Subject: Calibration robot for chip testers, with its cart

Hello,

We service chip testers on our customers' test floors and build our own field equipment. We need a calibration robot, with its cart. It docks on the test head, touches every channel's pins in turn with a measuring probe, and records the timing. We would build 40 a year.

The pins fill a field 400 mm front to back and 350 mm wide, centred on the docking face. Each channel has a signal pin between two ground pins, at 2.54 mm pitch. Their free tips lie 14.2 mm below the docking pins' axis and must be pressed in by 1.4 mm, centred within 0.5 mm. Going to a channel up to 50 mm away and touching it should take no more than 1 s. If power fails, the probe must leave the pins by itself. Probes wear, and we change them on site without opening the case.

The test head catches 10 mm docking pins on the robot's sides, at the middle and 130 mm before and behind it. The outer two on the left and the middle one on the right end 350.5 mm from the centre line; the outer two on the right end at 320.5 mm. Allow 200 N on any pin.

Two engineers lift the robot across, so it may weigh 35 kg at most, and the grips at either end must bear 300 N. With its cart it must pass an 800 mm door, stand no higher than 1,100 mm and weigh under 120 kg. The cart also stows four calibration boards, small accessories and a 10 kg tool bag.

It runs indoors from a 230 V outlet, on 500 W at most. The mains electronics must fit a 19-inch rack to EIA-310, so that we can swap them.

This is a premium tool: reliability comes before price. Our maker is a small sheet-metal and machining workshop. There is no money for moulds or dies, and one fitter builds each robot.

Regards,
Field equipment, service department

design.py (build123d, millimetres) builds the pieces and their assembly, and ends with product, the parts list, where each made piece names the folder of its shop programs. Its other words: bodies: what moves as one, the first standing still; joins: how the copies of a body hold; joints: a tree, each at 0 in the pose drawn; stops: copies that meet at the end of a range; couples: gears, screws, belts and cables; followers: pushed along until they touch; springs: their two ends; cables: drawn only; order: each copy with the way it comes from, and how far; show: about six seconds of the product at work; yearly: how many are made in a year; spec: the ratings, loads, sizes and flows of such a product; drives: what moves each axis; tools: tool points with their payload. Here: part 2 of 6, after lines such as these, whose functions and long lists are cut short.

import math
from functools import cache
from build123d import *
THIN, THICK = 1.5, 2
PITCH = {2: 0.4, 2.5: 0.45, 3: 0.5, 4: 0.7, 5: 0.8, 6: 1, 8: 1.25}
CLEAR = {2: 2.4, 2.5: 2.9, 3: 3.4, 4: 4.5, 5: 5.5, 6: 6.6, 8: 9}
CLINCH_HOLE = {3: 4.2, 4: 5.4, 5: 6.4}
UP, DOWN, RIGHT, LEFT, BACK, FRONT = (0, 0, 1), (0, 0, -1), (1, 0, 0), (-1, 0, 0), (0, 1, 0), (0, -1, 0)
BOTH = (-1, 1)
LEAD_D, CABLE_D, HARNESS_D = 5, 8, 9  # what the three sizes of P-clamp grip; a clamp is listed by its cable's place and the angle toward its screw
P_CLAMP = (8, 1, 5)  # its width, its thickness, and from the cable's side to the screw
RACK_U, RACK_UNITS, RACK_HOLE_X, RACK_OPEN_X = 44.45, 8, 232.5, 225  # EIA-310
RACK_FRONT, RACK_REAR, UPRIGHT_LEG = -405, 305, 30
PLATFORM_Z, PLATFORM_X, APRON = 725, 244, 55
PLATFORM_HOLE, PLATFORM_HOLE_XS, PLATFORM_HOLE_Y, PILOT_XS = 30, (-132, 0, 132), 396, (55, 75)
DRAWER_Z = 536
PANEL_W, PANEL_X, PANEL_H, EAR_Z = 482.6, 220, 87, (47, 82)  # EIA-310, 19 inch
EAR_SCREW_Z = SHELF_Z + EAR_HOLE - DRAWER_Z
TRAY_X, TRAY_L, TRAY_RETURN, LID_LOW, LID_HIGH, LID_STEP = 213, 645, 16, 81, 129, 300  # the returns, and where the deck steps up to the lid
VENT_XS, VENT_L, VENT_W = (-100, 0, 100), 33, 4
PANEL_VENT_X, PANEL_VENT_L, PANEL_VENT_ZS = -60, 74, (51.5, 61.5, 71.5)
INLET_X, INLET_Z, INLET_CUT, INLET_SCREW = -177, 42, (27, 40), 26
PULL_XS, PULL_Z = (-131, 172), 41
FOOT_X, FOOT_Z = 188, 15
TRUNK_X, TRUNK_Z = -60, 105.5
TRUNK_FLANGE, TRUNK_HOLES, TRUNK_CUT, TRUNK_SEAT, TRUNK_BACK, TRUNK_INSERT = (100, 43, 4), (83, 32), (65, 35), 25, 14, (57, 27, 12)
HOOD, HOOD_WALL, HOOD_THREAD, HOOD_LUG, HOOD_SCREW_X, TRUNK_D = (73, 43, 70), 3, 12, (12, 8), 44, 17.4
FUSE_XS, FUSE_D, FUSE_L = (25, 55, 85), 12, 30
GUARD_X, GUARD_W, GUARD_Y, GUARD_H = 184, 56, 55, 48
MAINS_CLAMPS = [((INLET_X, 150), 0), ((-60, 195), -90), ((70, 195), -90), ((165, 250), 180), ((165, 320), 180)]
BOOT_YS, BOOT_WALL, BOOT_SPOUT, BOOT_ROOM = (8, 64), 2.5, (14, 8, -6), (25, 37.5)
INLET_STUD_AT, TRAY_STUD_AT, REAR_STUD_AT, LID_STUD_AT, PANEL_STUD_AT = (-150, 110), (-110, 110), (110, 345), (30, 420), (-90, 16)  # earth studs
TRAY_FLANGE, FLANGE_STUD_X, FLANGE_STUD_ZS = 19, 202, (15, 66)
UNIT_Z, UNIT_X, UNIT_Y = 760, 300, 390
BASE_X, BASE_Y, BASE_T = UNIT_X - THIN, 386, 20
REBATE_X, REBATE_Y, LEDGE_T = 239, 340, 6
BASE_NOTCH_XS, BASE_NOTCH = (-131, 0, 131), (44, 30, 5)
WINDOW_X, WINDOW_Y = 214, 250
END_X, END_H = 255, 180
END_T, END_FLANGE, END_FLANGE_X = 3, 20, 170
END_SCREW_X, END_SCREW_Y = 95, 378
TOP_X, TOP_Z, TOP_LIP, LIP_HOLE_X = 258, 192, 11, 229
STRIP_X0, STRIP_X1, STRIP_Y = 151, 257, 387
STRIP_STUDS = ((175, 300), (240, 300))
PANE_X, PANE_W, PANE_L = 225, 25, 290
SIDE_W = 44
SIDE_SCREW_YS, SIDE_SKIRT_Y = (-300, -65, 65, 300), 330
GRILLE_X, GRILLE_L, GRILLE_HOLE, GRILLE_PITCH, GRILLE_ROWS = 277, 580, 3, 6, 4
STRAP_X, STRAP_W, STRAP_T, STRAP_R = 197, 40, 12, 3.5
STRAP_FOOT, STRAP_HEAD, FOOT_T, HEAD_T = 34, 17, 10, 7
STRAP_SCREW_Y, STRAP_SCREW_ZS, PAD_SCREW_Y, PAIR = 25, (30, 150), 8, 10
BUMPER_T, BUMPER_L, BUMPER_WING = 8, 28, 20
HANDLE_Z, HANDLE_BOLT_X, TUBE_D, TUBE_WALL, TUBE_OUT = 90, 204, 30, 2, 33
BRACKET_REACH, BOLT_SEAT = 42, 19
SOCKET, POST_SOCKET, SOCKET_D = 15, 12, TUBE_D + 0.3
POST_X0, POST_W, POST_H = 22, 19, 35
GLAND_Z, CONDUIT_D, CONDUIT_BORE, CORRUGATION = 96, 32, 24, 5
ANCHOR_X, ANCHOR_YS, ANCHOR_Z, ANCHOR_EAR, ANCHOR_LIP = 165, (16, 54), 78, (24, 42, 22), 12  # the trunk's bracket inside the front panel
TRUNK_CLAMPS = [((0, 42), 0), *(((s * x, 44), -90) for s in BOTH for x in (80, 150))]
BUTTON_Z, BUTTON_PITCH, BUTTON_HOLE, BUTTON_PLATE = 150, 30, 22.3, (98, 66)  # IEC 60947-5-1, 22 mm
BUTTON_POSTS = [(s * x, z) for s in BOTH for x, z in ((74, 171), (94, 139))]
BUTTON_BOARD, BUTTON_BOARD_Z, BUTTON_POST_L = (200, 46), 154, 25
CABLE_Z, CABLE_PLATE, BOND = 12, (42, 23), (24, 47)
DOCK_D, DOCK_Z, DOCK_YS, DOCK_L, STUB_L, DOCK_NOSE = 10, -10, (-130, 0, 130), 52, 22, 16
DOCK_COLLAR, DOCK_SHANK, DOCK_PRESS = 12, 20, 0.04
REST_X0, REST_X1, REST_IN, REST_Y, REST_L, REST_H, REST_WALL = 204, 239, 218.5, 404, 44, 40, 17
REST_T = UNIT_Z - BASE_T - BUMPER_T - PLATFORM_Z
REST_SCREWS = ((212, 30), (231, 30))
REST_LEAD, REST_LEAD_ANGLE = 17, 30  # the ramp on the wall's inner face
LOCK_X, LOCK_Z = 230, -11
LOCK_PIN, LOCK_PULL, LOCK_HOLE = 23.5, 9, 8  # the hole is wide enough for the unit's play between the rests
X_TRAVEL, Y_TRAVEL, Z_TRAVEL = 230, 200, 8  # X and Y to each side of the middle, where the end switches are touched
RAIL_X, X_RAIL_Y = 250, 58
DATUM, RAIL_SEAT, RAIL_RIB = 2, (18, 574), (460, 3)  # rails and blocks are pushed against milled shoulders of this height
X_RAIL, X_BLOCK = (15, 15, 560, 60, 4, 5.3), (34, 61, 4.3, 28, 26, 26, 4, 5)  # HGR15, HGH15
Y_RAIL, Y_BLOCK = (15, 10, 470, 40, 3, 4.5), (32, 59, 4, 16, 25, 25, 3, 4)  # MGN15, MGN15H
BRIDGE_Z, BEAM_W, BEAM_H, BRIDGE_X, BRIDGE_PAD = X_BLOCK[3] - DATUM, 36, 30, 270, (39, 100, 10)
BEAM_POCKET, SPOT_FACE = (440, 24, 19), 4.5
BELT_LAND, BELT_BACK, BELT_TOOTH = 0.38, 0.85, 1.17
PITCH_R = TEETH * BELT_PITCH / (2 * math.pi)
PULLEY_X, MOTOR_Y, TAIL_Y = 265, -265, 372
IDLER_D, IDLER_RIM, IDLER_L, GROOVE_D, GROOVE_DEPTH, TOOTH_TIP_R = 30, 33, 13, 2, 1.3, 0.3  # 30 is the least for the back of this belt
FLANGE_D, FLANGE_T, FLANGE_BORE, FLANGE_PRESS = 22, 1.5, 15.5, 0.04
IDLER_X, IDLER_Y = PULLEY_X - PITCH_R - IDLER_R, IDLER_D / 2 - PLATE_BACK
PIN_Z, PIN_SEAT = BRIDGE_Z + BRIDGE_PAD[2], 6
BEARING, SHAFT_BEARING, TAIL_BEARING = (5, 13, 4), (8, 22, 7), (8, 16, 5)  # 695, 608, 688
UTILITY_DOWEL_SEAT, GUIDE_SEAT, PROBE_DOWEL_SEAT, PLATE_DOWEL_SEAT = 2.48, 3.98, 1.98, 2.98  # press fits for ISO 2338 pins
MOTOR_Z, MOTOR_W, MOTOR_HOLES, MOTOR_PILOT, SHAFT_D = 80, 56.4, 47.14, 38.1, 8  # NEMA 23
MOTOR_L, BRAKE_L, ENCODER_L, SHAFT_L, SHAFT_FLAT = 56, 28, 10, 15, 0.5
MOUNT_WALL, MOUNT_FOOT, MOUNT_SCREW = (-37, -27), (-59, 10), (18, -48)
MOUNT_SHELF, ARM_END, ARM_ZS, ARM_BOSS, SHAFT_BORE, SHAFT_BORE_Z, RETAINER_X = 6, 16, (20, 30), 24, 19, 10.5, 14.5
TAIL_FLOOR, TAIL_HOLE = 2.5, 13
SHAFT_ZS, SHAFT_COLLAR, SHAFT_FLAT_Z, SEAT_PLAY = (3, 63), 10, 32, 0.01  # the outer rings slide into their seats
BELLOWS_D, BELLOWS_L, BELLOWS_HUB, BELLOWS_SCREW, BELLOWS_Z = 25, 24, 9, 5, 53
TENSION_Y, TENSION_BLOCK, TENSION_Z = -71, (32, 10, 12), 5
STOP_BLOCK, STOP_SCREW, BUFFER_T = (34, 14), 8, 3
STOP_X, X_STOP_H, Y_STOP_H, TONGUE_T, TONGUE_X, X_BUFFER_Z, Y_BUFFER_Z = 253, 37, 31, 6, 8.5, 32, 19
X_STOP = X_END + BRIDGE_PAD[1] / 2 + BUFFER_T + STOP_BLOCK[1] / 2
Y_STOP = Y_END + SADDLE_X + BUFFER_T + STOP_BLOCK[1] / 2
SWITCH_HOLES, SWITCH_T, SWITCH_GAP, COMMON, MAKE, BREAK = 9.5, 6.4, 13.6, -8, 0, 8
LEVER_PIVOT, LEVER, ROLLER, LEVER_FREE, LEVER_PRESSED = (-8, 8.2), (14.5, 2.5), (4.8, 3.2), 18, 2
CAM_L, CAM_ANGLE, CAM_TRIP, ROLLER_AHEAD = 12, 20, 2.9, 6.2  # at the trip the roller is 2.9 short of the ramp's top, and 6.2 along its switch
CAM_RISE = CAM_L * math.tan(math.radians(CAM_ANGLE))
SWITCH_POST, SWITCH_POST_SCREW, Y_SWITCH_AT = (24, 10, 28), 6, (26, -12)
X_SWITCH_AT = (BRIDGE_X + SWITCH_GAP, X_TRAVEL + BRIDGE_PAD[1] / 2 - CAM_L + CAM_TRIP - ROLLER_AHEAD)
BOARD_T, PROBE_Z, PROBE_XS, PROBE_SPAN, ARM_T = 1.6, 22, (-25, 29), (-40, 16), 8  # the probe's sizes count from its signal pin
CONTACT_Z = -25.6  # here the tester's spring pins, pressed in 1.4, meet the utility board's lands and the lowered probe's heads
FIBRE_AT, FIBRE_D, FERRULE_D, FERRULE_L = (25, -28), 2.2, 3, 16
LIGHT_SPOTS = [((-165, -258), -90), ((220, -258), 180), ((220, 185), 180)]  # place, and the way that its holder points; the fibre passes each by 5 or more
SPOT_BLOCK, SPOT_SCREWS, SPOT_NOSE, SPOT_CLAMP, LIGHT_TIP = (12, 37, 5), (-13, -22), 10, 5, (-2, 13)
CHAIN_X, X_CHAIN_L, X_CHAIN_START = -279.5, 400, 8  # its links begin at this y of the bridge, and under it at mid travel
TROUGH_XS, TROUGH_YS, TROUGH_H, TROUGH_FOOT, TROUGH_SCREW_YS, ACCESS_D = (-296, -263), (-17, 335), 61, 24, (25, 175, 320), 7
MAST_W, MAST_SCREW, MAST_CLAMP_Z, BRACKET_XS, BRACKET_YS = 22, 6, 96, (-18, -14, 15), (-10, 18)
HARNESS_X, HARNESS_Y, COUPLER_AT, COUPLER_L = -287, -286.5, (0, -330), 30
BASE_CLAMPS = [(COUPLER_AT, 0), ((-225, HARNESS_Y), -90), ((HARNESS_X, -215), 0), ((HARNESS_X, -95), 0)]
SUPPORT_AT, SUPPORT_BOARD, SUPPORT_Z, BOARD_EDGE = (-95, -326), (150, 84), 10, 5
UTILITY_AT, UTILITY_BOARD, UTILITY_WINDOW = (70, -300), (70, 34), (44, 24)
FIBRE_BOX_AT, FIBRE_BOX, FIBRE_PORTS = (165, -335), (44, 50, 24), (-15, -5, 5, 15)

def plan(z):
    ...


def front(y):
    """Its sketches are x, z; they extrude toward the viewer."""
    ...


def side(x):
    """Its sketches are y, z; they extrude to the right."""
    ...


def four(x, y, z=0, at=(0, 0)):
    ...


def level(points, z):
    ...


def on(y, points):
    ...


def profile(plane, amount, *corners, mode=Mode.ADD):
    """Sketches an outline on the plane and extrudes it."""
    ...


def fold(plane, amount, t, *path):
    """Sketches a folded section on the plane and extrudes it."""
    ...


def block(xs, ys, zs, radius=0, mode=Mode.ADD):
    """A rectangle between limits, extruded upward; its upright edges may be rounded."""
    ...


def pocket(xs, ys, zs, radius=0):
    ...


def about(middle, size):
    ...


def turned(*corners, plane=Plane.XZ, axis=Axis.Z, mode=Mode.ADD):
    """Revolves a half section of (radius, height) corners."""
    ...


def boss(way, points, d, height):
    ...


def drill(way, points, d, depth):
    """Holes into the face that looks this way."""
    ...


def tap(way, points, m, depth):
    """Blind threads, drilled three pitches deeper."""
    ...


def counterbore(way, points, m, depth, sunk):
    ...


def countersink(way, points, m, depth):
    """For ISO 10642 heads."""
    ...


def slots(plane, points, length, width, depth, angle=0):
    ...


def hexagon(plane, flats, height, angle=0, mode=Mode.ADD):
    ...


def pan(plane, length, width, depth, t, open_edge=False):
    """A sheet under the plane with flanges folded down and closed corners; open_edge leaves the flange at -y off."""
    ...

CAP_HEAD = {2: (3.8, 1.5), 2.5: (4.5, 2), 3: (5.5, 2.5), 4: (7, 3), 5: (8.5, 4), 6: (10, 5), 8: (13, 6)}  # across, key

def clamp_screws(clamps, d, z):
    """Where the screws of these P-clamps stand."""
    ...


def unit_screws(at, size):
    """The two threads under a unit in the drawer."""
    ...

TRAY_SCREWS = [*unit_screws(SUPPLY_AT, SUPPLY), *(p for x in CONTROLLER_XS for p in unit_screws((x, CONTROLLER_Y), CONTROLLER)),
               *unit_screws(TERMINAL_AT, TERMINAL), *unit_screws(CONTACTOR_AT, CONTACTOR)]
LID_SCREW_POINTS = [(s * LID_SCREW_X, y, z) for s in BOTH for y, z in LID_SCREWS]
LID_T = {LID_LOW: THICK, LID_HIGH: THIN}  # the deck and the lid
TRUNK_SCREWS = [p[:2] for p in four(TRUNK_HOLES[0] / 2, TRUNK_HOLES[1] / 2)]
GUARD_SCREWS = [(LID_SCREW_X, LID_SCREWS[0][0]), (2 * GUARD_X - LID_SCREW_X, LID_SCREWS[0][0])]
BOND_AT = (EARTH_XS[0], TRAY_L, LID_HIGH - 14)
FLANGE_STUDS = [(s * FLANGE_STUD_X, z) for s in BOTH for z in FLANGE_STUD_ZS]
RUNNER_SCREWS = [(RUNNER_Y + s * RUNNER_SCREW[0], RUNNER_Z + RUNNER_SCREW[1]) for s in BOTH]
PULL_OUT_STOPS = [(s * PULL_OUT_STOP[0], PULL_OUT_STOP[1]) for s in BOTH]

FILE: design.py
@cache
def make_drawer_panel():
    ear = PANEL_W / 2
    with BuildPart() as part:
        half = [(PANEL_X, 0, 2), (PANEL_X, EAR_Z[0]), (ear, EAR_Z[0], 2), (ear, EAR_Z[1], 2), (PANEL_X, EAR_Z[1]), (PANEL_X, PANEL_H, 2)]
        profile(front(0), THICK, *half, *((-x, *rest) for x, *rest in reversed(half)))
        drill(BACK, [(s * RACK_HOLE_X, 0, EAR_SCREW_Z) for s in BOTH], CLEAR[6], THICK)
        drill(BACK, [(x, 0, PULL_Z) for x in PULL_XS], CLEAR[8], THICK)
        drill(BACK, [(INLET_X, 0, INLET_Z + s * INLET_SCREW) for s in BOTH], CLEAR[3], THICK)
        drill(BACK, on(0, [PANEL_STUD_AT, *FLANGE_STUDS]), 4, THICK)
        pocket(about(INLET_X, INLET_CUT[0]), (-THICK, 0), about(INLET_Z, INLET_CUT[1]))
        slots(front(0), [(PANEL_VENT_X, z) for z in PANEL_VENT_ZS], PANEL_VENT_L, VENT_W, THICK)
    return part.part


@cache
def make_drawer_tray():
    zone, x, inner, end, low = 2 * THIN, TRAY_X, TRAY_X - TRAY_RETURN, TRAY_L - THIN, LID_LOW - THICK
    with BuildPart() as part:
        fold(front(end - zone), end - 2 * zone, THIN, (-x, low - zone), (-x, 0), (x, 0), (x, low - zone))
        for y0, y1, top in ((zone, LID_STEP - 5, low), (LID_STEP + 5, end - zone, LID_HIGH - THIN)):
            fold(front(y1), y1 - y0, THIN, (-inner, top), (-x, top), (-x, 0), (x, 0), (x, top), (inner, top))
        for bolt in PULL_XS:
            fold(side(bolt - 18), 36, THIN, (0, PULL_Z + 18), (0, 0), (20, 0))
        fold(side(1 - inner), 2 * (inner - 1), THIN, (end - 20, 0), (end, 0), (end, FOOT_Z + 11))
        for s in BOTH:
            # the side walls carry the panel on two flanges
            fold(plan(2 * zone), low - 4 * zone, THIN, *[(s * (x - TRAY_FLANGE), 0), (s * x, 0), (s * x, 20)][::s])
            drill((s, 0, 0), [(s * x, y, z) for y, z in RUNNER_SCREWS], CLINCH_HOLE[4], THIN)
        drill(FRONT, on(0, FLANGE_STUDS), CLEAR[4], THIN)
        drill(FRONT, [(bolt, 0, PULL_Z) for bolt in PULL_XS], CLEAR[8], THIN)
        drill(BACK, [(s * FOOT_X, end, FOOT_Z) for s in BOTH], CLINCH_HOLE[4], THIN)
        drill(UP, [(u, v, z - LID_T[z]) for u, v, z in LID_SCREW_POINTS] + clamp_screws(MAINS_CLAMPS, CABLE_D, THIN), CLINCH_HOLE[3], THIN)
        drill(DOWN, TRAY_SCREWS, CLEAR[4], THIN)
        drill(DOWN, level(PULL_OUT_STOPS, 0), CLINCH_HOLE[4], THIN)
        drill(DOWN, level([INLET_STUD_AT, TRAY_STUD_AT, REAR_STUD_AT], 0), 4, THIN)
    return part.part


@cache
def make_drawer_deck():
    """It stays on the tray. Its wall takes the trunk's socket and the fuses, which stand 110 clear of the cart when the drawer is pulled out."""
    with BuildPart() as part:
        fold(side(-TRAY_X), 2 * TRAY_X, THICK, (LID_STEP, LID_HIGH - THIN), (LID_STEP, LID_LOW), (1, LID_LOW))
        slots(plan(LID_LOW), [(x, 37 + 19 * k) for x in VENT_XS for k in range(5)], VENT_L, 2 * VENT_W, -THICK)
        drill(UP, [p for p in LID_SCREW_POINTS if p[2] == LID_LOW], CLEAR[3], THICK)
        drill(UP, [(*GUARD_SCREWS[1], LID_LOW)], CLINCH_HOLE[3], THICK)
        pocket(about(TRUNK_X, TRUNK_CUT[0]), (LID_STEP, LID_STEP + THICK), about(TRUNK_Z, TRUNK_CUT[1]))
        drill(FRONT, [(TRUNK_X + x, LID_STEP, TRUNK_Z + z) for x, z in TRUNK_SCREWS], CLEAR[4], THICK)
        drill(FRONT, [(x, LID_STEP, TRUNK_Z) for x in FUSE_XS], FUSE_D + 0.3, THICK)
    return part.part


@cache
def make_drawer_lid():
    """It lies on the deck's wall, and lifts off the terminals with nothing on it but its earth wire."""
    with BuildPart() as part:
        fold(side(-TRAY_X), 2 * TRAY_X, THIN, (TRAY_L, 0), (TRAY_L, LID_HIGH), (LID_STEP, LID_HIGH))
        slots(front(TRAY_L), [(x, 20 + 12 * k) for x in VENT_XS for k in range(7)], VENT_L, VENT_W, THIN)
        drill(UP, [p for p in LID_SCREW_POINTS if p[2] == LID_HIGH], CLEAR[3], THIN)
        drill(BACK, [BOND_AT], 4, THIN)
        drill(UP, [(*LID_STUD_AT, LID_HIGH)], 4, THIN)
        drill(BACK, [(s * FOOT_X, TRAY_L, FOOT_Z) for s in BOTH], CLEAR[4], THIN)
    return part.part


@cache
def make_trunk_socket():
    """From the face of the deck's wall."""
    (w, h, t), (insert_w, insert_h, deep) = TRUNK_FLANGE, TRUNK_INSERT
    with BuildPart() as part:
        block(about(0, w), about(0, h), (0, t), 3)
        block(about(0, HOOD[0]), about(0, HOOD[1]), (0, TRUNK_SEAT), 5)
        block(about(0, w), about(0, HOOD_LUG[0]), (0, TRUNK_SEAT), 3)
        block(about(0, TRUNK_CUT[0] - 1), about(0, TRUNK_CUT[1] - 1), (-TRUNK_BACK, 0), 2)
        pocket(about(0, insert_w + 0.4), about(0, insert_h + 0.4), (TRUNK_SEAT - deep - 0.2, TRUNK_SEAT), 2)
        drill(DOWN, level(TRUNK_SCREWS, 0), CLEAR[4], t)
        drill(UP, [(s * HOOD_SCREW_X, 0, TRUNK_SEAT) for s in BOTH], 5, 12)
    return part.part


@cache
def make_trunk_plug():
    """From the face that it seals on. The clamp across its hood grips the three cables, and the conduit's fitting screws into its end."""
    (w, h, length), (insert_w, insert_h, deep) = HOOD, TRUNK_INSERT
    with BuildPart() as part:
        block(about(0, w), about(0, h), (0, length), 5)
        block(about(0, TRUNK_FLANGE[0]), about(0, HOOD_LUG[0]), (0, HOOD_LUG[1]), 3)
        block(about(0, insert_w), about(0, insert_h), (-deep, 0), 2)
        for room in ((HOOD_LUG[1], length / 2), (length / 2 + P_CLAMP[0], length - HOOD_THREAD)):
            pocket(about(0, w - 2 * HOOD_WALL), about(0, h - 2 * HOOD_WALL), room, 2)
        drill(UP, [(0, 0, length)], CONDUIT_D, HOOD_THREAD)
        drill(UP, [(0, 0, length)], TRUNK_D, length / 2)
        drill(DOWN, [(s * HOOD_SCREW_X, 0, 0) for s in BOTH], CLEAR[5], HOOD_LUG[1])
    return part.part


@cache
def make_fuse_holder():
    """From the face of the deck's wall; a coin turns its cap out, with the fuse in it."""
    r = FUSE_D / 2
    with BuildPart() as part:
        turned((0, -FUSE_L), (r - 1, -FUSE_L), (r - 1, -10), (r, -10), (r, 0), (r + 1.5, 0), (r + 1.5, 3), (r - 0.5, 3), (r - 0.5, 10, 1), (0, 10))
        pocket(about(0, 1.5), (-r, r), (8.5, 10))
        for s in BOTH:
            block(about(s * 3, 0.5), about(0, 4.8), (-FUSE_L - 7, -FUSE_L))
    return part.part


@cache
def make_cable_guard():
    y = GUARD_SCREWS[0][1] - GUARD_Y
    with BuildPart() as part:
        fold(side(-GUARD_W / 2), GUARD_W, THIN, (y - 8, 0), (0, 0), (0, GUARD_H))
        drill(DOWN, [(x - GUARD_X, y, 0) for x, _ in GUARD_SCREWS], CLEAR[3], THIN)
    return part.part


@cache
def make_mains_inlet():
    """IEC 60320 C14, with its fuse drawer above; from the panel's face."""
    w, h = INLET_CUT
    with BuildPart() as part:
        profile(front(0), 3, (0, -33, 6), (15.5, -22, 2), (15.5, 22, 2), (0, 33, 6), (-15.5, 22, 2), (-15.5, -22, 2))
        block(about(0, w - 0.4), (0, 30), about(0, h - 0.4))
        profile(front(13), 16, (-12.2, -16), (12.2, -16), (12.2, -4), (7.5, 0.5), (-7.5, 0.5), (-12.2, -4), mode=Mode.SUBTRACT)
        for x, z in ((-7, -10), (0, -6), (7, -10)):
            block(about(x, 2), (0, 13), about(z, 4))
            block(about(x, 0.8), (30, 38), about(z, 6.3))
        block((-11, 11), (-4.5, -3), (5, 17))
        drill(BACK, [(0, 0, s * INLET_SCREW) for s in BOTH], CLEAR[3], 3)
    return part.part


@cache
def make_inlet_boot():
    """It is stretched by 6% over the inlet's body, and covers its tabs"""
    (w, h), (y0, y1), (spout, reach, z) = BOOT_ROOM, BOOT_YS, BOOT_SPOUT
    with BuildPart() as part:
        block(about(0, w + 2 * BOOT_WALL), (y0, y1), about(0, h + 2 * BOOT_WALL))
        boss(BACK, [(0, y1, z)], spout + 2 * BOOT_WALL, reach)
        pocket(about(0, w), (y0, y1 - BOOT_WALL), about(0, h))
        drill(BACK, [(0, y1 + reach, z)], spout, reach + BOOT_WALL)
    return part.part


@cache
def make_drawer_unit(size, ledge, ways):
    """A closed unit with two threads under it and a row of screw terminals on a ledge at its front"""
    w, l, h = size
    with BuildPart() as part:
        block(about(0, w), about(0, l), (0, h), 2)
        pocket(about(0, w - 10), (-l / 2, ledge - l / 2), (h / 2, h))
        boss(UP, [((k - (ways - 1) / 2) * (w - 12) / ways, (ledge - l) / 2, h / 2) for k in range(ways)], 6, 2)
        drill(DOWN, unit_screws((0, 0), size), 4, 6)
    return part.part


@cache
def make_rubber_foot():
    with BuildPart() as part:
        turned((2.2, 0), (10.5, 0), (9.5, 9, 1.5), (4.5, 9), (4.5, 4), (2.2, 4))
    return part.part


@cache
def make_conduit_gland():
    """M32 x 1.5, from the face that it seals on."""
    with BuildPart() as part:
        turned((12.5, -11), (16, -11), (16, 0), (17, 0), (17, 2), (20, 2), (20, 22), (18.5, 28), (CONDUIT_D / 2, 28), (CONDUIT_D / 2, 10), (12.5, 10))
        hexagon(plan(2), 41, 8)
        drill(UP, [(0, 0, 10)], 25, 21)
    return part.part


GLAND_SEAT = 10
CONDUIT_WAY = [(0, -UNIT_Y - GLAND_SEAT - 20, UNIT_Z + GLAND_Z), (-4, -462, 843), (-14, -491, 806), (-40, -511, 722), (-68, -530, 644), (-93, -545, 555), (-112, -556, 463),
               (-117, -565, 381), (-106, -571, 302), (-73, -575, 252), (-23, -575, 232), (18, -572, 252), (30, -565, 297), (11, -553, 346), (-35, -535, 390), (-86, -513, 437),
               (-129, -497, 492), (-150, -489, 555), (-150, -478, 603), (-139, -448, 636), (-121, -400, 645), (-95, -350, 644), (-68, -290, 644),
               (TRUNK_X, RACK_FRONT + LID_STEP - TRUNK_SEAT - HOOD[2] - GLAND_SEAT - 20, DRAWER_Z + TRUNK_Z)]


@cache
def conduit_planes(step):
    """Planes across the conduit at even steps, each turned as little as can be from the one before."""
    start, end = Vector(CONDUIT_WAY[0]), Vector(CONDUIT_WAY[-1])
    way = Wire([Edge.make_line(start + (0, 20, 0), start), Edge.make_spline(CONDUIT_WAY, [FRONT, BACK], scale=False), Edge.make_line(end, end + (0, 20, 0))])
    count, across, planes = 2 * round(way.length / step / 2), Vector(RIGHT), []
    for k in range(count + 1):
        ahead = way.tangent_at(k / count)
        across = (across - ahead * across.dot(ahead)).normalized()
        planes.append(Plane(way.position_at(k / count), across, ahead))
    return planes


@cache
def make_conduit():
    planes = conduit_planes(CORRUGATION / 2)
    crests = [Wire.make_circle(CONDUIT_D / 2 - 1.8 * (k % 2), plane) for k, plane in enumerate(planes)]
    bore = [Wire.make_circle(CONDUIT_BORE / 2, plane) for plane in (*planes[:-3:6], planes[-1])]
    skins = [face for wires in (crests, bore) for face in Shell.make_loft(wires, ruled=True).faces()]
    with BuildPart() as part:
        add(Solid(Shell([*skins, Face(crests[0], [bore[0]]), Face(crests[-1], [bore[-1]])])).fix())
    return part.part


# ================================================================ case of the XYZ unit
def rail_holes(rail):
    count = int((rail[2] - 10) // rail[3]) + 1
    return [(k - (count - 1) / 2) * rail[3] for k in range(count)]


def board_holes(size, at=(0, 0), z=0):
    return four(size[0] / 2 - BOARD_EDGE, size[1] / 2 - BOARD_EDGE, z, at)


def spot_place(at, angle):
    return Pos(*at) * Rot(0, 0, angle)


X_RAIL_SCREWS = [(s * RAIL_X, X_RAIL_Y + y) for s in BOTH for y in rail_holes(X_RAIL)]
X_STOP_SCREWS = [(i * STOP_X + s * STOP_SCREW, X_RAIL_Y + j * X_STOP) for i in BOTH for j in BOTH for s in BOTH]
MOUNT_SCREWS = [(i * PULLEY_X + s * MOUNT_SCREW[0], MOTOR_Y + MOUNT_SCREW[1]) for i in BOTH for s in BOTH]
TENSION_SCREWS = [(i * PULLEY_X + s * PAIR, MOTOR_Y + TENSION_Y) for i in BOTH for s in BOTH]
STRAP_SCREWS = [(i * STRAP_X + s * PAIR, j * (UNIT_Y - STRAP_SCREW_Y)) for i in BOTH for j in BOTH for s in BOTH]
PAD_SCREWS = [(i * STRAP_X + s * PAIR, j * (UNIT_Y - PAD_SCREW_Y)) for i in BOTH for j in BOTH for s in BOTH]
SPOT_SCREW_POINTS = [tuple((spot_place(*spot) * Pos(0, y)).position)[:2] for spot in LIGHT_SPOTS for y in SPOT_SCREWS]
UTILITY_SCREWS = [(UTILITY_AT[0] + s * (UTILITY_BOARD[0] / 2 - BOARD_EDGE), UTILITY_AT[1] + s * 8) for s in BOTH]
UTILITY_DOWELS = [(x, 2 * UTILITY_AT[1] - y) for x, y in UTILITY_SCREWS]
FIBRE_BOX_SCREWS = [(FIBRE_BOX_AT[0] + s * (FIBRE_BOX[0] / 2 + 5), FIBRE_BOX_AT[1]) for s in BOTH]
STRIP_STUD_POINTS = [(x, s * y) for x, y in STRIP_STUDS for s in BOTH]
TROUGH_SCREWS = [(CHAIN_X, y) for y in TROUGH_SCREW_YS]
SWITCH_POST_SCREWS = [(X_SWITCH_AT[0], X_RAIL_Y + j * X_SWITCH_AT[1] + s * SWITCH_POST_SCREW) for j in BOTH for s in BOTH]
UTILITY_SPACER = -BASE_T - CONTACT_Z - BOARD_T


@cache
def make_base_frame():
    with BuildPart() as part:
        block((-BASE_X, BASE_X), (-BASE_Y, BASE_Y), (-BASE_T, 0), 2)
        pocket((-WINDOW_X, WINDOW_X), (-WINDOW_Y, WINDOW_Y), (-BASE_T, 0), 7)
        for j in BOTH:
            for i in BOTH:
                pocket((i * REBATE_X, i * (BASE_X + 20)), (j * REBATE_Y, j * (BASE_Y + 20)), (-BASE_T, -LEDGE_T), 7)
                pocket(about(i * STRAP_X, STRAP_W + 0.2), (j * (UNIT_Y - STRAP_FOOT - 7), j * (BASE_Y + 20)), (-BASE_T, FOOT_T - BASE_T), 7)
            for x in BASE_NOTCH_XS:
                pocket(about(x, BASE_NOTCH[0]), (j * (BASE_Y - BASE_NOTCH[1]), j * (BASE_Y + 20)), (-BASE_T, BASE_NOTCH[2] - BASE_T), 7)
            tap((0, j, 0), [(-j * x, j * BASE_Y, -14) for x in PILOT_XS], 4, 8)
            drill((0, j, 0), [(j * LOCK_X, j * BASE_Y, LOCK_Z)], LOCK_HOLE, 10)
            tap((j, 0, 0), [(j * BASE_X, y, DOCK_Z) for y in SIDE_SCREW_YS], 4, 9)
            drill((j, 0, 0), [(j * BASE_X, y, DOCK_Z) for y in DOCK_YS[::1 if j > 0 else 2]], DOCK_D, DOCK_SHANK + 2)
        for s in BOTH:
            # each rail lies on a milled floor, against the inner wall
            pocket(about(s * (RAIL_X + (RAIL_SEAT[0] - X_RAIL[0]) / 2), RAIL_SEAT[0]), about(X_RAIL_Y, RAIL_SEAT[1]), (-DATUM, 0), 7)
        pocket(about(UTILITY_AT[0], UTILITY_WINDOW[0]), about(UTILITY_AT[1], UTILITY_WINDOW[1]), (-BASE_T, 0), 7)
        tap(UP, level(X_RAIL_SCREWS, -DATUM) + level(TENSION_SCREWS, 0), 4, 12)
        tap(UP, level(MOUNT_SCREWS, 0), 5, 12)
        tap(UP, level(SPOT_SCREW_POINTS + FIBRE_BOX_SCREWS + TROUGH_SCREWS, 0) + board_holes(SUPPORT_BOARD, SUPPORT_AT) + clamp_screws(BASE_CLAMPS, HARNESS_D, 0), 3, 8)
        drill(UP, level(STRAP_SCREWS, 0), 5, BASE_T)
        counterbore(DOWN, level(X_STOP_SCREWS + SWITCH_POST_SCREWS, -BASE_T) + four(END_SCREW_X, END_SCREW_Y, -BASE_T), 4, BASE_T, BASE_T - LEDGE_T)
        drill(UP, [(s * PULLEY_X, TAIL_Y, 0) for s in BOTH], CLEAR[6], BASE_T)
        tap(DOWN, level(UTILITY_SCREWS, -BASE_T), 3, 8)
        drill(DOWN, level(UTILITY_DOWELS, -BASE_T), UTILITY_DOWEL_SEAT, 10)
    return part.part


@cache
def make_docking_pin(length):
    """Its shank is pressed into the base frame up to the collar, with the flats level."""
    r, shank, nose = DOCK_D / 2, (DOCK_D + DOCK_PRESS) / 2, length - DOCK_NOSE
    with BuildPart() as part:
        turned((0, -DOCK_SHANK), (r - 0.4, -DOCK_SHANK), (shank, 1.5 - DOCK_SHANK), (shank, 0), (DOCK_COLLAR / 2, 0), (DOCK_COLLAR / 2, THIN), (r, THIN),
               (r, length - 1), (r - 1, length), (0, length))
        for s in BOTH:
            pocket((-r, r), (s * 3, s * r), (nose, length))
        drill(BACK, [(0, r, length - 8)], 4, DOCK_D)
    return part.part


@cache
def make_end_panel(with_controls):
    """From the foot of its outer face, drawn as the front one."""
    zone = 2 * END_T
    with BuildPart() as part:
        block((-END_X, END_X), (0, END_T), (0, END_H))
        pocket(about(0, 2 * (END_FLANGE_X + END_T)), (0, END_T), (END_H - zone - END_T, END_H))
        fold(side(-END_FLANGE_X), 2 * END_FLANGE_X, END_T, (END_FLANGE, END_H), (0, END_H), (0, END_H / 2))
        for s in BOTH:
            pocket((s * (CABLE_PLATE[0] / 2 - END_T), s * (END_FLANGE_X + END_T)), (0, END_T), (0, zone + END_T))
            fold(side(s * CABLE_PLATE[0] / 2), s * (END_FLANGE_X - CABLE_PLATE[0] / 2), END_T, (0, END_H / 2), (0, 0), (END_FLANGE, 0))
        drill(DOWN, [(s * END_SCREW_X, UNIT_Y - END_SCREW_Y, 0) for s in BOTH], CLINCH_HOLE[4], END_T)
        drill(FRONT, [(s * STRAP_X, 0, z) for s in BOTH for z in STRAP_SCREW_ZS], CLEAR[4], END_T)
        if with_controls:
            drill(FRONT, [(k * BUTTON_PITCH, 0, BUTTON_Z) for k in (-1, 0, 1)], BUTTON_HOLE, END_T)
            drill(FRONT, [(x, 0, z) for x, z in (*BUTTON_POSTS, BOND)], CLEAR[3], END_T)
            drill(FRONT, [(s * (POST_X0 + POST_W / 2), 0, HANDLE_Z) for s in BOTH], CLEAR[6], END_T)
            drill(FRONT, [(0, 0, GLAND_Z)], 32.3, END_T)
            drill(FRONT, [(0, 0, CABLE_Z)], 12.3, END_T)
    return part.part


@cache
def make_trunk_bracket():
    """It hangs on the screws of the handle's posts, and its clamps take the pull of the trunk's cables"""
    (y0, y1), (x0, x1, high) = ANCHOR_YS, ANCHOR_EAR
    with BuildPart() as part:
        fold(side(-ANCHOR_X), 2 * ANCHOR_X, THICK, (y1, ANCHOR_Z + THICK - ANCHOR_LIP), (y1, ANCHOR_Z + THICK), (y0, ANCHOR_Z + THICK))
        for s in BOTH:
            fold(side(s * x0), s * (x1 - x0), THICK, (END_T, ANCHOR_Z + high), (END_T, ANCHOR_Z), (y0, ANCHOR_Z))
        drill(FRONT, [(s * (POST_X0 + POST_W / 2), END_T, HANDLE_Z) for s in BOTH], CLEAR[6], THICK)
        drill(DOWN, clamp_screws(TRUNK_CLAMPS, CABLE_D, ANCHOR_Z), CLINCH_HOLE[3], THICK)
    return part.part


@cache
def make_button_plate():
    w, h = BUTTON_PLATE
    with BuildPart() as part:
        block(about(0, w), (END_H - h - BUTTON_Z, END_H - BUTTON_Z), (0, THIN), 1)
        drill(DOWN, [(k * BUTTON_PITCH, 0, 0) for k in (-1, 0, 1)], BUTTON_HOLE, THIN)
    return part.part


@cache
def make_cable_plate():
    with BuildPart() as part:
        block(about(0, CABLE_PLATE[0]), (-CABLE_Z, CABLE_PLATE[1] - CABLE_Z), (0, THIN), 1)
        drill(DOWN, [(0, 0, 0)], 12.3, THIN)
    return part.part

@cache
def make_strap(hand):
    """From the foot of the end panel's outer face; the handle's bolt lies toward hand."""
    top = TOP_Z - THIN
    with BuildPart() as part:
        profile(side(-STRAP_W / 2), STRAP_W, (-STRAP_T, top), (-STRAP_T, -4), (8 - STRAP_T, -BASE_T), (STRAP_FOOT, -BASE_T), (STRAP_FOOT, FOOT_T - BASE_T),
                (0, FOOT_T - BASE_T, STRAP_R), (0, top - HEAD_T, STRAP_R), (STRAP_HEAD, top - HEAD_T), (STRAP_HEAD, top))
        drill(FRONT, [(hand * (HANDLE_BOLT_X - STRAP_X), -STRAP_T, HANDLE_Z)], 8, STRAP_T)
        tap(BACK, [(0, 0, z) for z in STRAP_SCREW_ZS], 4, 7.5)
        drill(UP, [(s * PAIR, PAD_SCREW_Y, top) for s in BOTH], 4, HEAD_T)
        drill(DOWN, [(s * PAIR, PAD_SCREW_Y, -BASE_T) for s in BOTH], 4, FOOT_T)
        countersink(DOWN, [(s * PAIR, STRAP_SCREW_Y, -BASE_T) for s in BOTH], 5, FOOT_T)
    return part.part


@cache
def make_pad(hand):
    """Its wing points away from hand."""
    x, y = STRAP_W / 2, BUMPER_L - STRAP_T
    with BuildPart() as part:
        profile(plan(0), BUMPER_T, (x, -STRAP_T, 3), (x, y, 3), (-x - BUMPER_WING, y, 3), (-x - BUMPER_WING, 0, 3), (-x, 0, 1), (-x, -STRAP_T, 3))
        fillet(part.edges().group_by(Axis.Z)[-1], 2)
        counterbore(UP, [(s * PAIR, PAD_SCREW_Y, BUMPER_T) for s in BOTH], 4, BUMPER_T, 3)
        if hand < 0:
            mirror(about=Plane.YZ, mode=Mode.REPLACE)
    return part.part


@cache
def make_side_cover():
    """Drawn as the right one, from the foot of its outer face."""
    zone, inner = 2 * THIN, TOP_X - 2 * THIN - UNIT_X
    count = int(GRILLE_L / GRILLE_PITCH)
    with BuildPart() as part:
        pan(Plane(origin=(0, 0, END_H / 2), x_dir=BACK, z_dir=RIGHT), 2 * UNIT_Y, END_H, SIDE_W, THIN, open_edge=True)
        pocket((-SIDE_W, inner + zone), about(0, 2 * (UNIT_Y - THIN)), (END_H - THIN, END_H))
        fold(front(UNIT_Y - 5), 2 * (UNIT_Y - 5), THIN, (inner, TOP_Z - zone), (inner, END_H - THIN), (-SIDE_W / 2, END_H - THIN))
        block((-THIN, 0), about(0, 2 * SIDE_SKIRT_Y), (-BASE_T, 0))
        drill(RIGHT, [(0, y, DOCK_Z) for y in SIDE_SCREW_YS], CLEAR[4], THIN)
        drill(RIGHT, [(0, y, DOCK_Z) for y in DOCK_YS], DOCK_COLLAR + 1, THIN)
        drill(UP, [(GRILLE_X - UNIT_X + (row - (GRILLE_ROWS - 1) / 2) * 5.2, (k - (count - 0.5 - row % 2) / 2) * GRILLE_PITCH, END_H)
                   for row in range(GRILLE_ROWS) for k in range(count)], GRILLE_HOLE, THIN)
    return part.part


@cache
def make_top_cover():
    with BuildPart() as part:
        pan(Plane(origin=(0, 0, 0), x_dir=BACK, z_dir=UP), 2 * UNIT_Y, 2 * TOP_X, TOP_LIP, THIN)
        for j in BOTH:
            for i in BOTH:
                # a tongue of the top runs out over each strap
                pocket(about(i * STRAP_X, STRAP_W + 2 * THIN), (j * (UNIT_Y - 3 * THIN), j * UNIT_Y), (-TOP_LIP, 0))
                block(about(i * STRAP_X, STRAP_W), (j * (UNIT_Y - 3 * THIN), j * (UNIT_Y + STRAP_T)), (-THIN, 0))
            drill((0, j, 0), [(-j * LIP_HOLE_X, j * UNIT_Y, -6.5)], 5.5, THIN)
            pocket(about(j * PANE_X, PANE_W - 4), about(0, PANE_L - 4), (-THIN, 0), 1)
            drill(UP, [(j * x, y, 0) for x, y in STRIP_STUD_POINTS], CLEAR[3], THIN)
        drill(UP, level(PAD_SCREWS, 0), CLEAR[4], THIN)
    return part.part


@cache
def make_window_strip():
    """From the middle of its window."""
    x0, x1, pad_x, pad_y = STRIP_X0 - PANE_X, STRIP_X1 - PANE_X, STRAP_X + STRAP_W / 2 + 1 - PANE_X, UNIT_Y + STRAP_T - BUMPER_L - 1
    half = [(x0, pad_y, 12), (pad_x, pad_y, 2), (pad_x, STRIP_Y, 2), (x1, STRIP_Y, 2)]
    with BuildPart() as part:
        profile(plan(0), THIN, *half, *((x, -y, r) for x, y, r in reversed(half)))
        pocket(about(0, PANE_W), about(0, PANE_L), (0, THIN), 1)
        drill(DOWN, [(x - PANE_X, y, 0) for x, y in STRIP_STUD_POINTS], 3, THIN)
    return part.part


@cache
def make_pane():
    with BuildPart() as part:
        block(about(0, PANE_W - 0.6), about(0, PANE_L - 0.6), (0, THIN), 1)
    return part.part


@cache
def make_handle_bracket():
    """From its bolt, on the face that it stands on; the tube leaves toward -x."""
    top, socket_x = TUBE_OUT + 18, -BRACKET_REACH
    with BuildPart() as part:
        profile(front(18), 36, (-21, 0), (12, 0), (12, 20, 3), (-12, top, 2), (socket_x, top), (socket_x, TUBE_OUT - 18), (-21, TUBE_OUT - 18))
        chamfer(part.edges().filter_by(Axis.X).group_by(Axis.Z)[-1], 2)
        block((-21, 12), (-20, 20), (0, 20), 6)
        drill(LEFT, [(socket_x, 0, TUBE_OUT)], SOCKET_D, SOCKET)
        counterbore(UP, [(0, 0, top)], 8, top, top - BOLT_SEAT)
    return part.part


@cache
def make_handle_post():
    """From the middle of its foot; the tube leaves toward +x."""
    top = TUBE_OUT + STRAP_T + 18
    with BuildPart() as part:
        profile(side(-POST_W / 2), POST_W, (-POST_H / 2, 0), (POST_H / 2, 0), (POST_H / 2, top, 3), (-POST_H / 2, top, 3))
        drill(RIGHT, [(POST_W / 2, 0, TUBE_OUT + STRAP_T)], SOCKET_D, POST_SOCKET)
        tap(DOWN, [(0, 0, 0)], 6, 16)
    return part.part


TUBE_END = BRACKET_REACH - SOCKET + 0.2
REAR_TUBE_L = 2 * (HANDLE_BOLT_X - TUBE_END)
DRAWER_TUBE_L = PULL_XS[1] - PULL_XS[0] - 2 * TUBE_END
HALF_TUBE_X = POST_X0 + POST_W - POST_SOCKET + 0.2
HALF_TUBE_L = HANDLE_BOLT_X - TUBE_END - HALF_TUBE_X


@cache
def make_handle_tube(length):
    with BuildPart() as part:
        with BuildSketch():
            Circle(TUBE_D / 2)
            Circle(TUBE_D / 2 - TUBE_WALL, mode=Mode.SUBTRACT)
        extrude(amount=length)
    return part.part


@cache
def make_corner_rest(locking):
    """From the foot of its outer front edge; the locking one is the left one."""
    x0, x1 = REST_X0 - REST_X1, REST_IN - REST_X1
    with BuildPart() as part:
        block((x0, 0), (0, REST_L), (0, REST_T))
        profile(front(REST_WALL), REST_WALL, (0, 0), (0, REST_H), (x1 + 10, REST_H), (x1, REST_H - 7), (x1, 0))
        ramp = REST_LEAD * math.tan(math.radians(REST_LEAD_ANGLE))
        profile(side(x1), -x1, (REST_WALL, REST_H - REST_LEAD), (REST_WALL, REST_H), (REST_WALL - ramp, REST_H), mode=Mode.SUBTRACT)
        drill(DOWN, [(x - REST_X1, y, 0) for x, y in REST_SCREWS], 5, REST_T)
        if locking:
            drill(FRONT, [(LOCK_X - REST_X1, 0, UNIT_Z + LOCK_Z - PLATFORM_Z)], 10, REST_WALL)
            mirror(about=Plane.YZ, mode=Mode.REPLACE)
    return part.part


@cache
def make_plunger_body():
    with BuildPart() as part:
        hexagon(plan(0), 13, 6)
        turned((0, -12), (5, -12), (5, 0), (5.5, 0), (5.5, 16), (0, 16))
        drill(UP, [(0, 0, 16)], 5.05, 28)
    return part.part


@cache
def make_plunger_knob():
    with BuildPart() as part:
        turned((0, -LOCK_PIN), (2, -LOCK_PIN), (2.5, 0.5 - LOCK_PIN), (2.5, 16), (7, 16), (7, 22), (11.5, 27, 2), (11.5, 35, 5), (0, 36))
    return part.part


@cache
def make_button_body():
    """From the face of the button plate."""
    back = -THIN - END_T - BUTTON_POST_L
    with BuildPart() as part:
        turned((0, back), (9, back), (9, -16), (11, -16), (11, 0), (12.5, 0), (12.5, 3, 1), (9.6, 3), (9.6, -4), (0, -4))
    return part.part


@cache
def make_button_lens():
    with BuildPart() as part:
        turned((0, -2), (9.5, -2), (9.5, 4, 1), (0, 4.5))
    return part.part


@cache
def make_cable_gland():
    with BuildPart() as part:
        turned((0, -12), (6, -12), (6, 5.5), (8.35, 5.5), (8.35, 16), (7.95, 17.1), (6, 22), (0, 22))
        hexagon(plan(0), 15, 3.5)
        drill(UP, [(0, 0, 22)], 7, 34)
    return part.part


@cache
def make_calibration_plug():
    """From where its cable enters."""
    with BuildPart() as part:
        profile(front(7), 14, (-5, 0), (5, 0), (12, -9), (12, -36), (-12, -36), (-12, -9))
        block((-9, 9), (-4, 4), (-44, -36), 2)
        pocket((-8, 8), (-3, 3), (-44, -38), 1)
        for s in BOTH:
            block((s * 12, s * 13.5), (-2.5, 2.5), (-42, -12))
            pocket((-8, 8), (s * 6.4, s * 7), (-31, -13))
            for z in (-15, -18, -21):
                block((s * 13.5, s * 14.2), (-2.5, 2.5), about(z, 1.2))
    return part.part


@cache
def make_calibration_coupler():
    """With the plugs of the thick cable and of the pigtail screwed on"""
    with BuildPart() as part:
        boss(UP, [(0, 0, -COUPLER_L / 2)], HARNESS_D, COUPLER_L)
        for s in BOTH:
            hexagon(plan(s * 6), HARNESS_D + 0.5, s * 5)
    return part.part


# ---------------------------------------------------------------- boards and light guides
@cache
def make_board(size, holes, wide_holes=(), at=(0, 0)):
    with BuildPart() as part:
        block(about(at[0], size[0]), about(at[1], size[1]), (0, BOARD_T), 2)
        drill(DOWN, level(holes, 0), 3.2, BOARD_T)
        for x, y, d in wide_holes:
            drill(DOWN, [(x, y, 0)], d, BOARD_T)
    return part.part


def make_support_board():
    return make_board(SUPPORT_BOARD, tuple(board_holes(SUPPORT_BOARD)))


def make_button_board():
    """Its parts face the inside of the unit."""
    return make_board(BUTTON_BOARD, tuple((x, z - BUTTON_BOARD_Z) for x, z in BUTTON_POSTS))


def make_utility_board():
    x, y = UTILITY_AT
    return make_board(UTILITY_BOARD, tuple((u - x, v - y) for u, v in UTILITY_SCREWS), tuple((u - x, v - y, 2.6) for u, v in UTILITY_DOWELS))


@cache
def make_utility_spacer():
    """From between its two holes; a pair brings the lands down to the tester's pins."""
    screw = UTILITY_SCREWS[1][1] - UTILITY_AT[1]
    with BuildPart() as part:
        block(about(0, 2 * BOARD_EDGE), about(0, UTILITY_BOARD[1]), (0, UTILITY_SPACER), 2)
        drill(DOWN, [(0, screw, 0)], CLEAR[3], UTILITY_SPACER)
        drill(DOWN, [(0, -screw, 0)], CLEAR[2.5], UTILITY_SPACER)
    return part.part


@cache
def make_fibre_module():
    w, l, h = FIBRE_BOX
    with BuildPart() as part:
        block(about(0, w), about(0, l), (0, h), 2)
        block(about(0, w + 20), about(0, 14), (0, 3), 3)
        boss(BACK, [(x, l / 2, 4) for x in FIBRE_PORTS], 6, 4)
        block((-8, 8), (-18, -12), (h, h + 6))
        drill(DOWN, [(x - FIBRE_BOX_AT[0], 0, 0) for x, _ in FIBRE_BOX_SCREWS], CLEAR[3], 3)
    return part.part


@cache
def make_light_spot():
    """From its aperture; a set screw holds a side-view fibre tip in the cross hole."""
    w, l, h = SPOT_BLOCK
    with BuildPart() as part:
        block(about(0, w), (SPOT_NOSE - l, SPOT_NOSE), (0, h), 2)
        drill(BACK, [(0, SPOT_NOSE, h / 2)], FERRULE_D + 0.1, SPOT_NOSE - LIGHT_TIP[0])
        drill(UP, [(0, 0, h)], 1, h / 2)
        drill(RIGHT, [(w / 2, SPOT_CLAMP, h / 2)], 3, w / 2)
        countersink(UP, [(0, y, h) for y in SPOT_SCREWS], 3, h)
    return part.part


@cache
def make_light_tip():
    r, length = FERRULE_D / 2, LIGHT_TIP[1] - LIGHT_TIP[0]
    with BuildPart() as part:
        turned((0, 0), (r - 0.3, 0), (r, 0.3), (r, length), (0, length))
    return part.part


@cache
def make_cable_clip(size):
    w, l, h = size
    with BuildPart() as part:
        block(about(0, w), about(0, l), (0, h), 1)
        pocket(about(0, 4), about(0, l), (0, h - 0.8))
    return part.part


# ================================================================ gantry and probe
def rail_section(rail, more=0):
    x, h = rail[0] / 2 + more, rail[1]
    half = [(x, 0), (x, 0.5 * h), (x - 0.12 * h, 0.6 * h), (x - 0.12 * h, 0.7 * h), (x, 0.8 * h), (x, h + more)]
    return *half, *((-u, v) for u, v in reversed(half))


@cache
def make_rail(rail):
    """Along y, from the middle of its foot."""
    _, h, length, _, m, sunk = rail
    with BuildPart() as part:
        profile(front(length / 2), length, *rail_section(rail))
        drill(UP, [(0, y, h) for y in rail_holes(rail)], m + 0.5, h)
        drill(UP, [(0, y, h) for y in rail_holes(rail)], CAP_HEAD[m][0] + 0.5, sunk)
    return part.part


@cache
def make_block(rail, runner):
    w, length, low, top, across, along, m, depth = runner
    with BuildPart() as part:
        block(about(0, w), about(0, 0.72 * length), (low, top))
        block(about(0, w - 1), about(0, length), (low, top - 0.5))
        profile(front(length / 2), length, *rail_section(rail, 0.03), mode=Mode.SUBTRACT)
        drill(UP, four(across / 2, along / 2, top), m, depth + PITCH[m])
    return part.part


BLOCK_SCREWS = [p[:2] for s in BOTH for p in four(X_BLOCK[4] / 2, X_BLOCK[5] / 2, at=(s * RAIL_X, 0))]
Y_STOP_SCREWS = four(Y_STOP, STOP_SCREW)
TRAY_TABS = [(x, 14) for x in (-210, -70, 70, 210)]
BELLOWS_SCREW_ZS = (BELLOWS_SCREW, BELLOWS_L - BELLOWS_SCREW)


@cache
def make_bridge():
    """From the middle, level with the guide blocks' tops. The left block bears on a shoulder and the Y rail on a rib, which sets Y square to X.
    The pads' outer corners are the ramps for the X switches."""
    (w, l, t), shoulder, flank = BRIDGE_PAD, RAIL_X - X_BLOCK[0] / 2, -Y_RAIL[0] / 2
    with BuildPart() as part:
        half = [(BRIDGE_X - w, BEAM_W / 2, 7), (BRIDGE_X - w, l / 2, 2), (BRIDGE_X - CAM_RISE, l / 2), (BRIDGE_X, l / 2 - CAM_L)]
        half += [(x, -y, *r) for x, y, *r in reversed(half)]
        profile(plan(0), t, *half, *((-x, -y, *r) for x, y, *r in half))
        block((-BRIDGE_X, BRIDGE_X), about(0, BEAM_W), (0, BEAM_H))
        block((-shoulder, shoulder - 0.5), about(0, BEAM_W), (-DATUM, 0))
        block(about(0, RAIL_RIB[0]), (flank - RAIL_RIB[1], flank), (BEAM_H, BEAM_H + DATUM))
        pocket(about(0, BEAM_POCKET[0]), about(0, BEAM_POCKET[1]), (-DATUM, BEAM_POCKET[2]), 7)
        counterbore(UP, level(BLOCK_SCREWS, BEAM_H), 4, BEAM_H, SPOT_FACE)
        counterbore(DOWN, Y_STOP_SCREWS, 4, BEAM_H, BEAM_H - 10)
        drill(DOWN, four(IDLER_X, IDLER_Y), PIN_SEAT, t)
        tap(UP, [(x, 0, BEAM_H) for x in rail_holes(Y_RAIL)] + level(TRAY_TABS, BEAM_H), 3, 7.5)
    return part.part


@cache
def make_x_stop_block():
    w, t = STOP_BLOCK
    with BuildPart() as part:
        block(about(0, w), about(0, t), (0, X_STOP_H))
        tap(DOWN, [(s * STOP_SCREW, 0, 0) for s in BOTH], 4, 12)
    return part.part


@cache
def make_y_stop_block():
    """Its tongue reaches between the bridge's screws and over the saddle, and is the cam for a Y switch; the left one carries the X chain's mast."""
    (w, t), flank = STOP_BLOCK, Y_SWITCH_AT[1] + SWITCH_GAP
    crest = Y_STOP - Y_TRAVEL - Y_SWITCH_AT[0] - ROLLER_AHEAD - CAM_TRIP
    with BuildPart() as part:
        block(about(0, w), about(0, t), (0, Y_STOP_H))
        profile(plan(Y_STOP_H), -TONGUE_T, (-w / 2, 0), (w / 2, 0), (w / 2, t / 2), (TONGUE_X, t / 2, 3.5), (TONGUE_X, crest + CAM_L), (flank + CAM_RISE, crest + CAM_L), (flank, crest), (flank, t / 2, 3.5), (-w / 2, t / 2))
        tap(DOWN, [(s * STOP_SCREW, 0, 0) for s in BOTH], 4, 7)
        tap(UP, [(s * MAST_SCREW, 0, Y_STOP_H) for s in BOTH], 3, 7.5)
    return part.part


@cache
def make_switch_post():
    """It holds an X switch beside the bridge's way, so that an overrun passes the roller by."""
    w, t, h = SWITCH_POST
    with BuildPart() as part:
        block(about(0, w), about(0, t), (0, h))
        tap(DOWN, [(s * SWITCH_POST_SCREW, 0, 0) for s in BOTH], 4, 12)
        tap(UP, [(s * SWITCH_HOLES / 2, 0, h) for s in BOTH], 2, 4.5)
    return part.part


@cache
def make_switch_case():
    """From between its holes; the lever lies toward +y."""
    x, y = LEVER_PIVOT
    with BuildPart() as part:
        block((-10, 10), (-3, 7), (0, SWITCH_T))
        for tab in (COMMON, MAKE, BREAK):
            block(about(tab, 0.6), (-6.5, -3), about(SWITCH_T / 2, 3))
        for cheek in ((0, 1.3), (SWITCH_T - 1.3, SWITCH_T)):
            block(about(x, 3), (7, y + 1.2), cheek)
        boss(UP, [(x, y, 0)], 1, SWITCH_T)
        block(about(-2.5, 2), (7, y - 0.15), about(SWITCH_T / 2, 3))
        drill(DOWN, [(s * SWITCH_HOLES / 2, 0, 0) for s in BOTH], CLEAR[2], SWITCH_T)
    return part.part


@cache
def make_switch_lever():
    """From its pivot, with its roller."""
    (length, rise), (d, w) = LEVER, ROLLER
    with BuildPart() as part:
        block((0, length + 1), about(0, 0.3), about(0, w + 0.4))
        boss(UP, [(0, 0, -w / 2 - 0.2)], 1.7, w + 0.4)
        block(about(length, 2), (0, rise), about(0, w + 0.4))
        boss(UP, [(length, rise, -w / 2)], d, w)
        drill(UP, [(0, 0, w)], 1.05, 2 * w)
    return part.part


@cache
def make_motor_mount():
    """From the base frame, under the motor's axis. The two bearings in its arm take all of the belt's pull: the upper one is held between a shoulder and two washers, and the lower one floats, 0.5 over its seat's floor."""
    w, (toe, t), (back, face), under, (low, top) = MOTOR_W + 0.6, MOUNT_FOOT, MOUNT_WALL, MOTOR_Z - MOUNT_SHELF, ARM_ZS
    seat, tail, floor = (SHAFT_BEARING[1] + SEAT_PLAY) / 2, (TAIL_BEARING[1] + SEAT_PLAY) / 2, top - SHAFT_BEARING[2]
    with BuildPart() as part:
        profile(side(-w / 2), w, (toe, 0), (face, 0), (face, low), (ARM_END, low), (ARM_END, top), (face, top), (face, under), (w / 2, under),
                (w / 2, MOTOR_Z), (back, MOTOR_Z), (back, t), (toe, t))
        boss(DOWN, [(0, 0, low)], ARM_BOSS, low)
        drill(UP, [(0, 0, MOTOR_Z)], MOTOR_PILOT + 0.02, MOUNT_SHELF)
        turned((0, TAIL_FLOOR), (tail, TAIL_FLOOR), (tail, SHAFT_BORE_Z - (SHAFT_BORE / 2 - tail) * math.tan(math.radians(20))), (SHAFT_BORE / 2, SHAFT_BORE_Z),
               (SHAFT_BORE / 2, floor), (seat, floor), (seat, top - 0.3), (seat + 0.3, top), (0, top), mode=Mode.SUBTRACT)
        drill(DOWN, [(0, 0, 0)], TAIL_HOLE, TAIL_FLOOR)
        drill(UP, [(s * RETAINER_X, 0, top) for s in BOTH], 4, top - low)
        drill(UP, four(MOTOR_HOLES / 2, MOTOR_HOLES / 2, MOTOR_Z), 4, MOUNT_SHELF)
        slots(plan(0), [(s * MOUNT_SCREW[0], MOUNT_SCREW[1]) for s in BOTH], 11, CLEAR[5], t, 90)
        tap(FRONT, [(0, toe, TENSION_Z)], 4, 13)
    return part.part


@cache
def make_drive_shaft():
    """At its height over the base frame. The bearings are pressed on against its collar, and the set screws of pulley and coupling bear on its flat."""
    (z0, z1), r, collar = SHAFT_ZS, SHAFT_D / 2, SHAFT_COLLAR / 2
    low, high = z0 + TAIL_BEARING[2], ARM_ZS[1] - SHAFT_BEARING[2]
    with BuildPart() as part:
        turned((0, z0), (r - 0.4, z0), (r, z0 + 0.4), (r, low), (collar, low), (collar, high), (r, high), (r, z1 - 0.4), (r - 0.4, z1), (0, z1))
        pocket((-r, r), (-r, SHAFT_FLAT - r), (SHAFT_FLAT_Z, z1))
    return part.part


@cache
def make_bellows_coupling():
    """It passes the torque without play, and lets the motor stand off the shaft's line."""
    r, bore = BELLOWS_D / 2, SHAFT_D / 2
    folds = [(r - 2.5 * (k % 2 == 0), BELLOWS_HUB + k * (BELLOWS_L - 2 * BELLOWS_HUB) / 6) for k in range(7)]
    with BuildPart() as part:
        turned((bore + 0.3, 0), (r, 0), (r, BELLOWS_HUB), *folds, (r, BELLOWS_L - BELLOWS_HUB), (r, BELLOWS_L), (bore + 0.3, BELLOWS_L), (bore, BELLOWS_L - 0.3), (bore, BELLOWS_L - BELLOWS_HUB),
               (r - 3.5, BELLOWS_L - BELLOWS_HUB), (r - 3.5, BELLOWS_HUB), (bore, BELLOWS_HUB), (bore, 0.3))
        drill(FRONT, [(0, -r, z) for z in BELLOWS_SCREW_ZS], 4, r)
    return part.part


@cache
def make_tension_block():
    w, t, h = TENSION_BLOCK
    with BuildPart() as part:
        block(about(0, w), about(0, t), (0, h))
        drill(DOWN, [(s * PAIR, 0, 0) for s in BOTH], CLEAR[4], h)
        drill(BACK, [(0, t / 2, TENSION_Z)], CLEAR[4], t)
    return part.part


@cache
def make_motor_stator():
    """From its flange; the shaft points down."""
    x = MOTOR_W / 2
    with BuildPart() as part:
        block((-x, x), (-x, x), (0, MOTOR_L), 3)
        for u, v, _ in four(x, x):
            pocket(about(u, 20), about(v, 20), (5, MOTOR_L), 5)
        boss(DOWN, [(0, 0, 0)], MOTOR_PILOT, 1.6)
        block((-9, 9), (x, x + 8), (MOTOR_L - 18, MOTOR_L - 4))
        drill(DOWN, four(MOTOR_HOLES / 2, MOTOR_HOLES / 2), CLEAR[4], 5)
        drill(UP, [(0, 0, MOTOR_L)], SHAFT_D + 0.05, MOTOR_L + 2)
        drill(UP, [(0, 0, MOTOR_L - 9)], 36.5, MOTOR_L - 18)
    return part.part


@cache
def make_motor_rotor():
    r, end = SHAFT_D / 2, MOTOR_L + BRAKE_L + ENCODER_L - 4
    with BuildPart() as part:
        turned((0, -SHAFT_L), (r - 0.5, -SHAFT_L), (r, 0.5 - SHAFT_L), (r, 9.1), (18, 9.1), (18, MOTOR_L - 9.1), (r, MOTOR_L - 9.1), (r, end), (0, end))
        pocket((-r, r), (-r, SHAFT_FLAT - r), (-SHAFT_L, -3))
    return part.part


@cache
def make_motor_can(d, length, bore_depth):
    """The brake or the encoder on the motor's rear shaft."""
    with BuildPart() as part:
        turned((0, 0), (d / 2, 0), (d / 2, length, 1.5), (0, length))
        block((-6, 6), (0, d / 2 + 5), about(length / 2, 8))
        drill(DOWN, [(0, 0, 0)], SHAFT_D + 0.05, bore_depth)
    return part.part


TIP_R = PITCH_R - BELT_LAND
FACE = IDLER_L / 2 - 1  # half the width that the belt may run on
HUB_D, HUB_TOP, SET_SCREW_Z, IDLER_FLANGE = 16, 13.5, 10, 1.8
SPIGOT_R = (FLANGE_BORE + FLANGE_PRESS) / 2
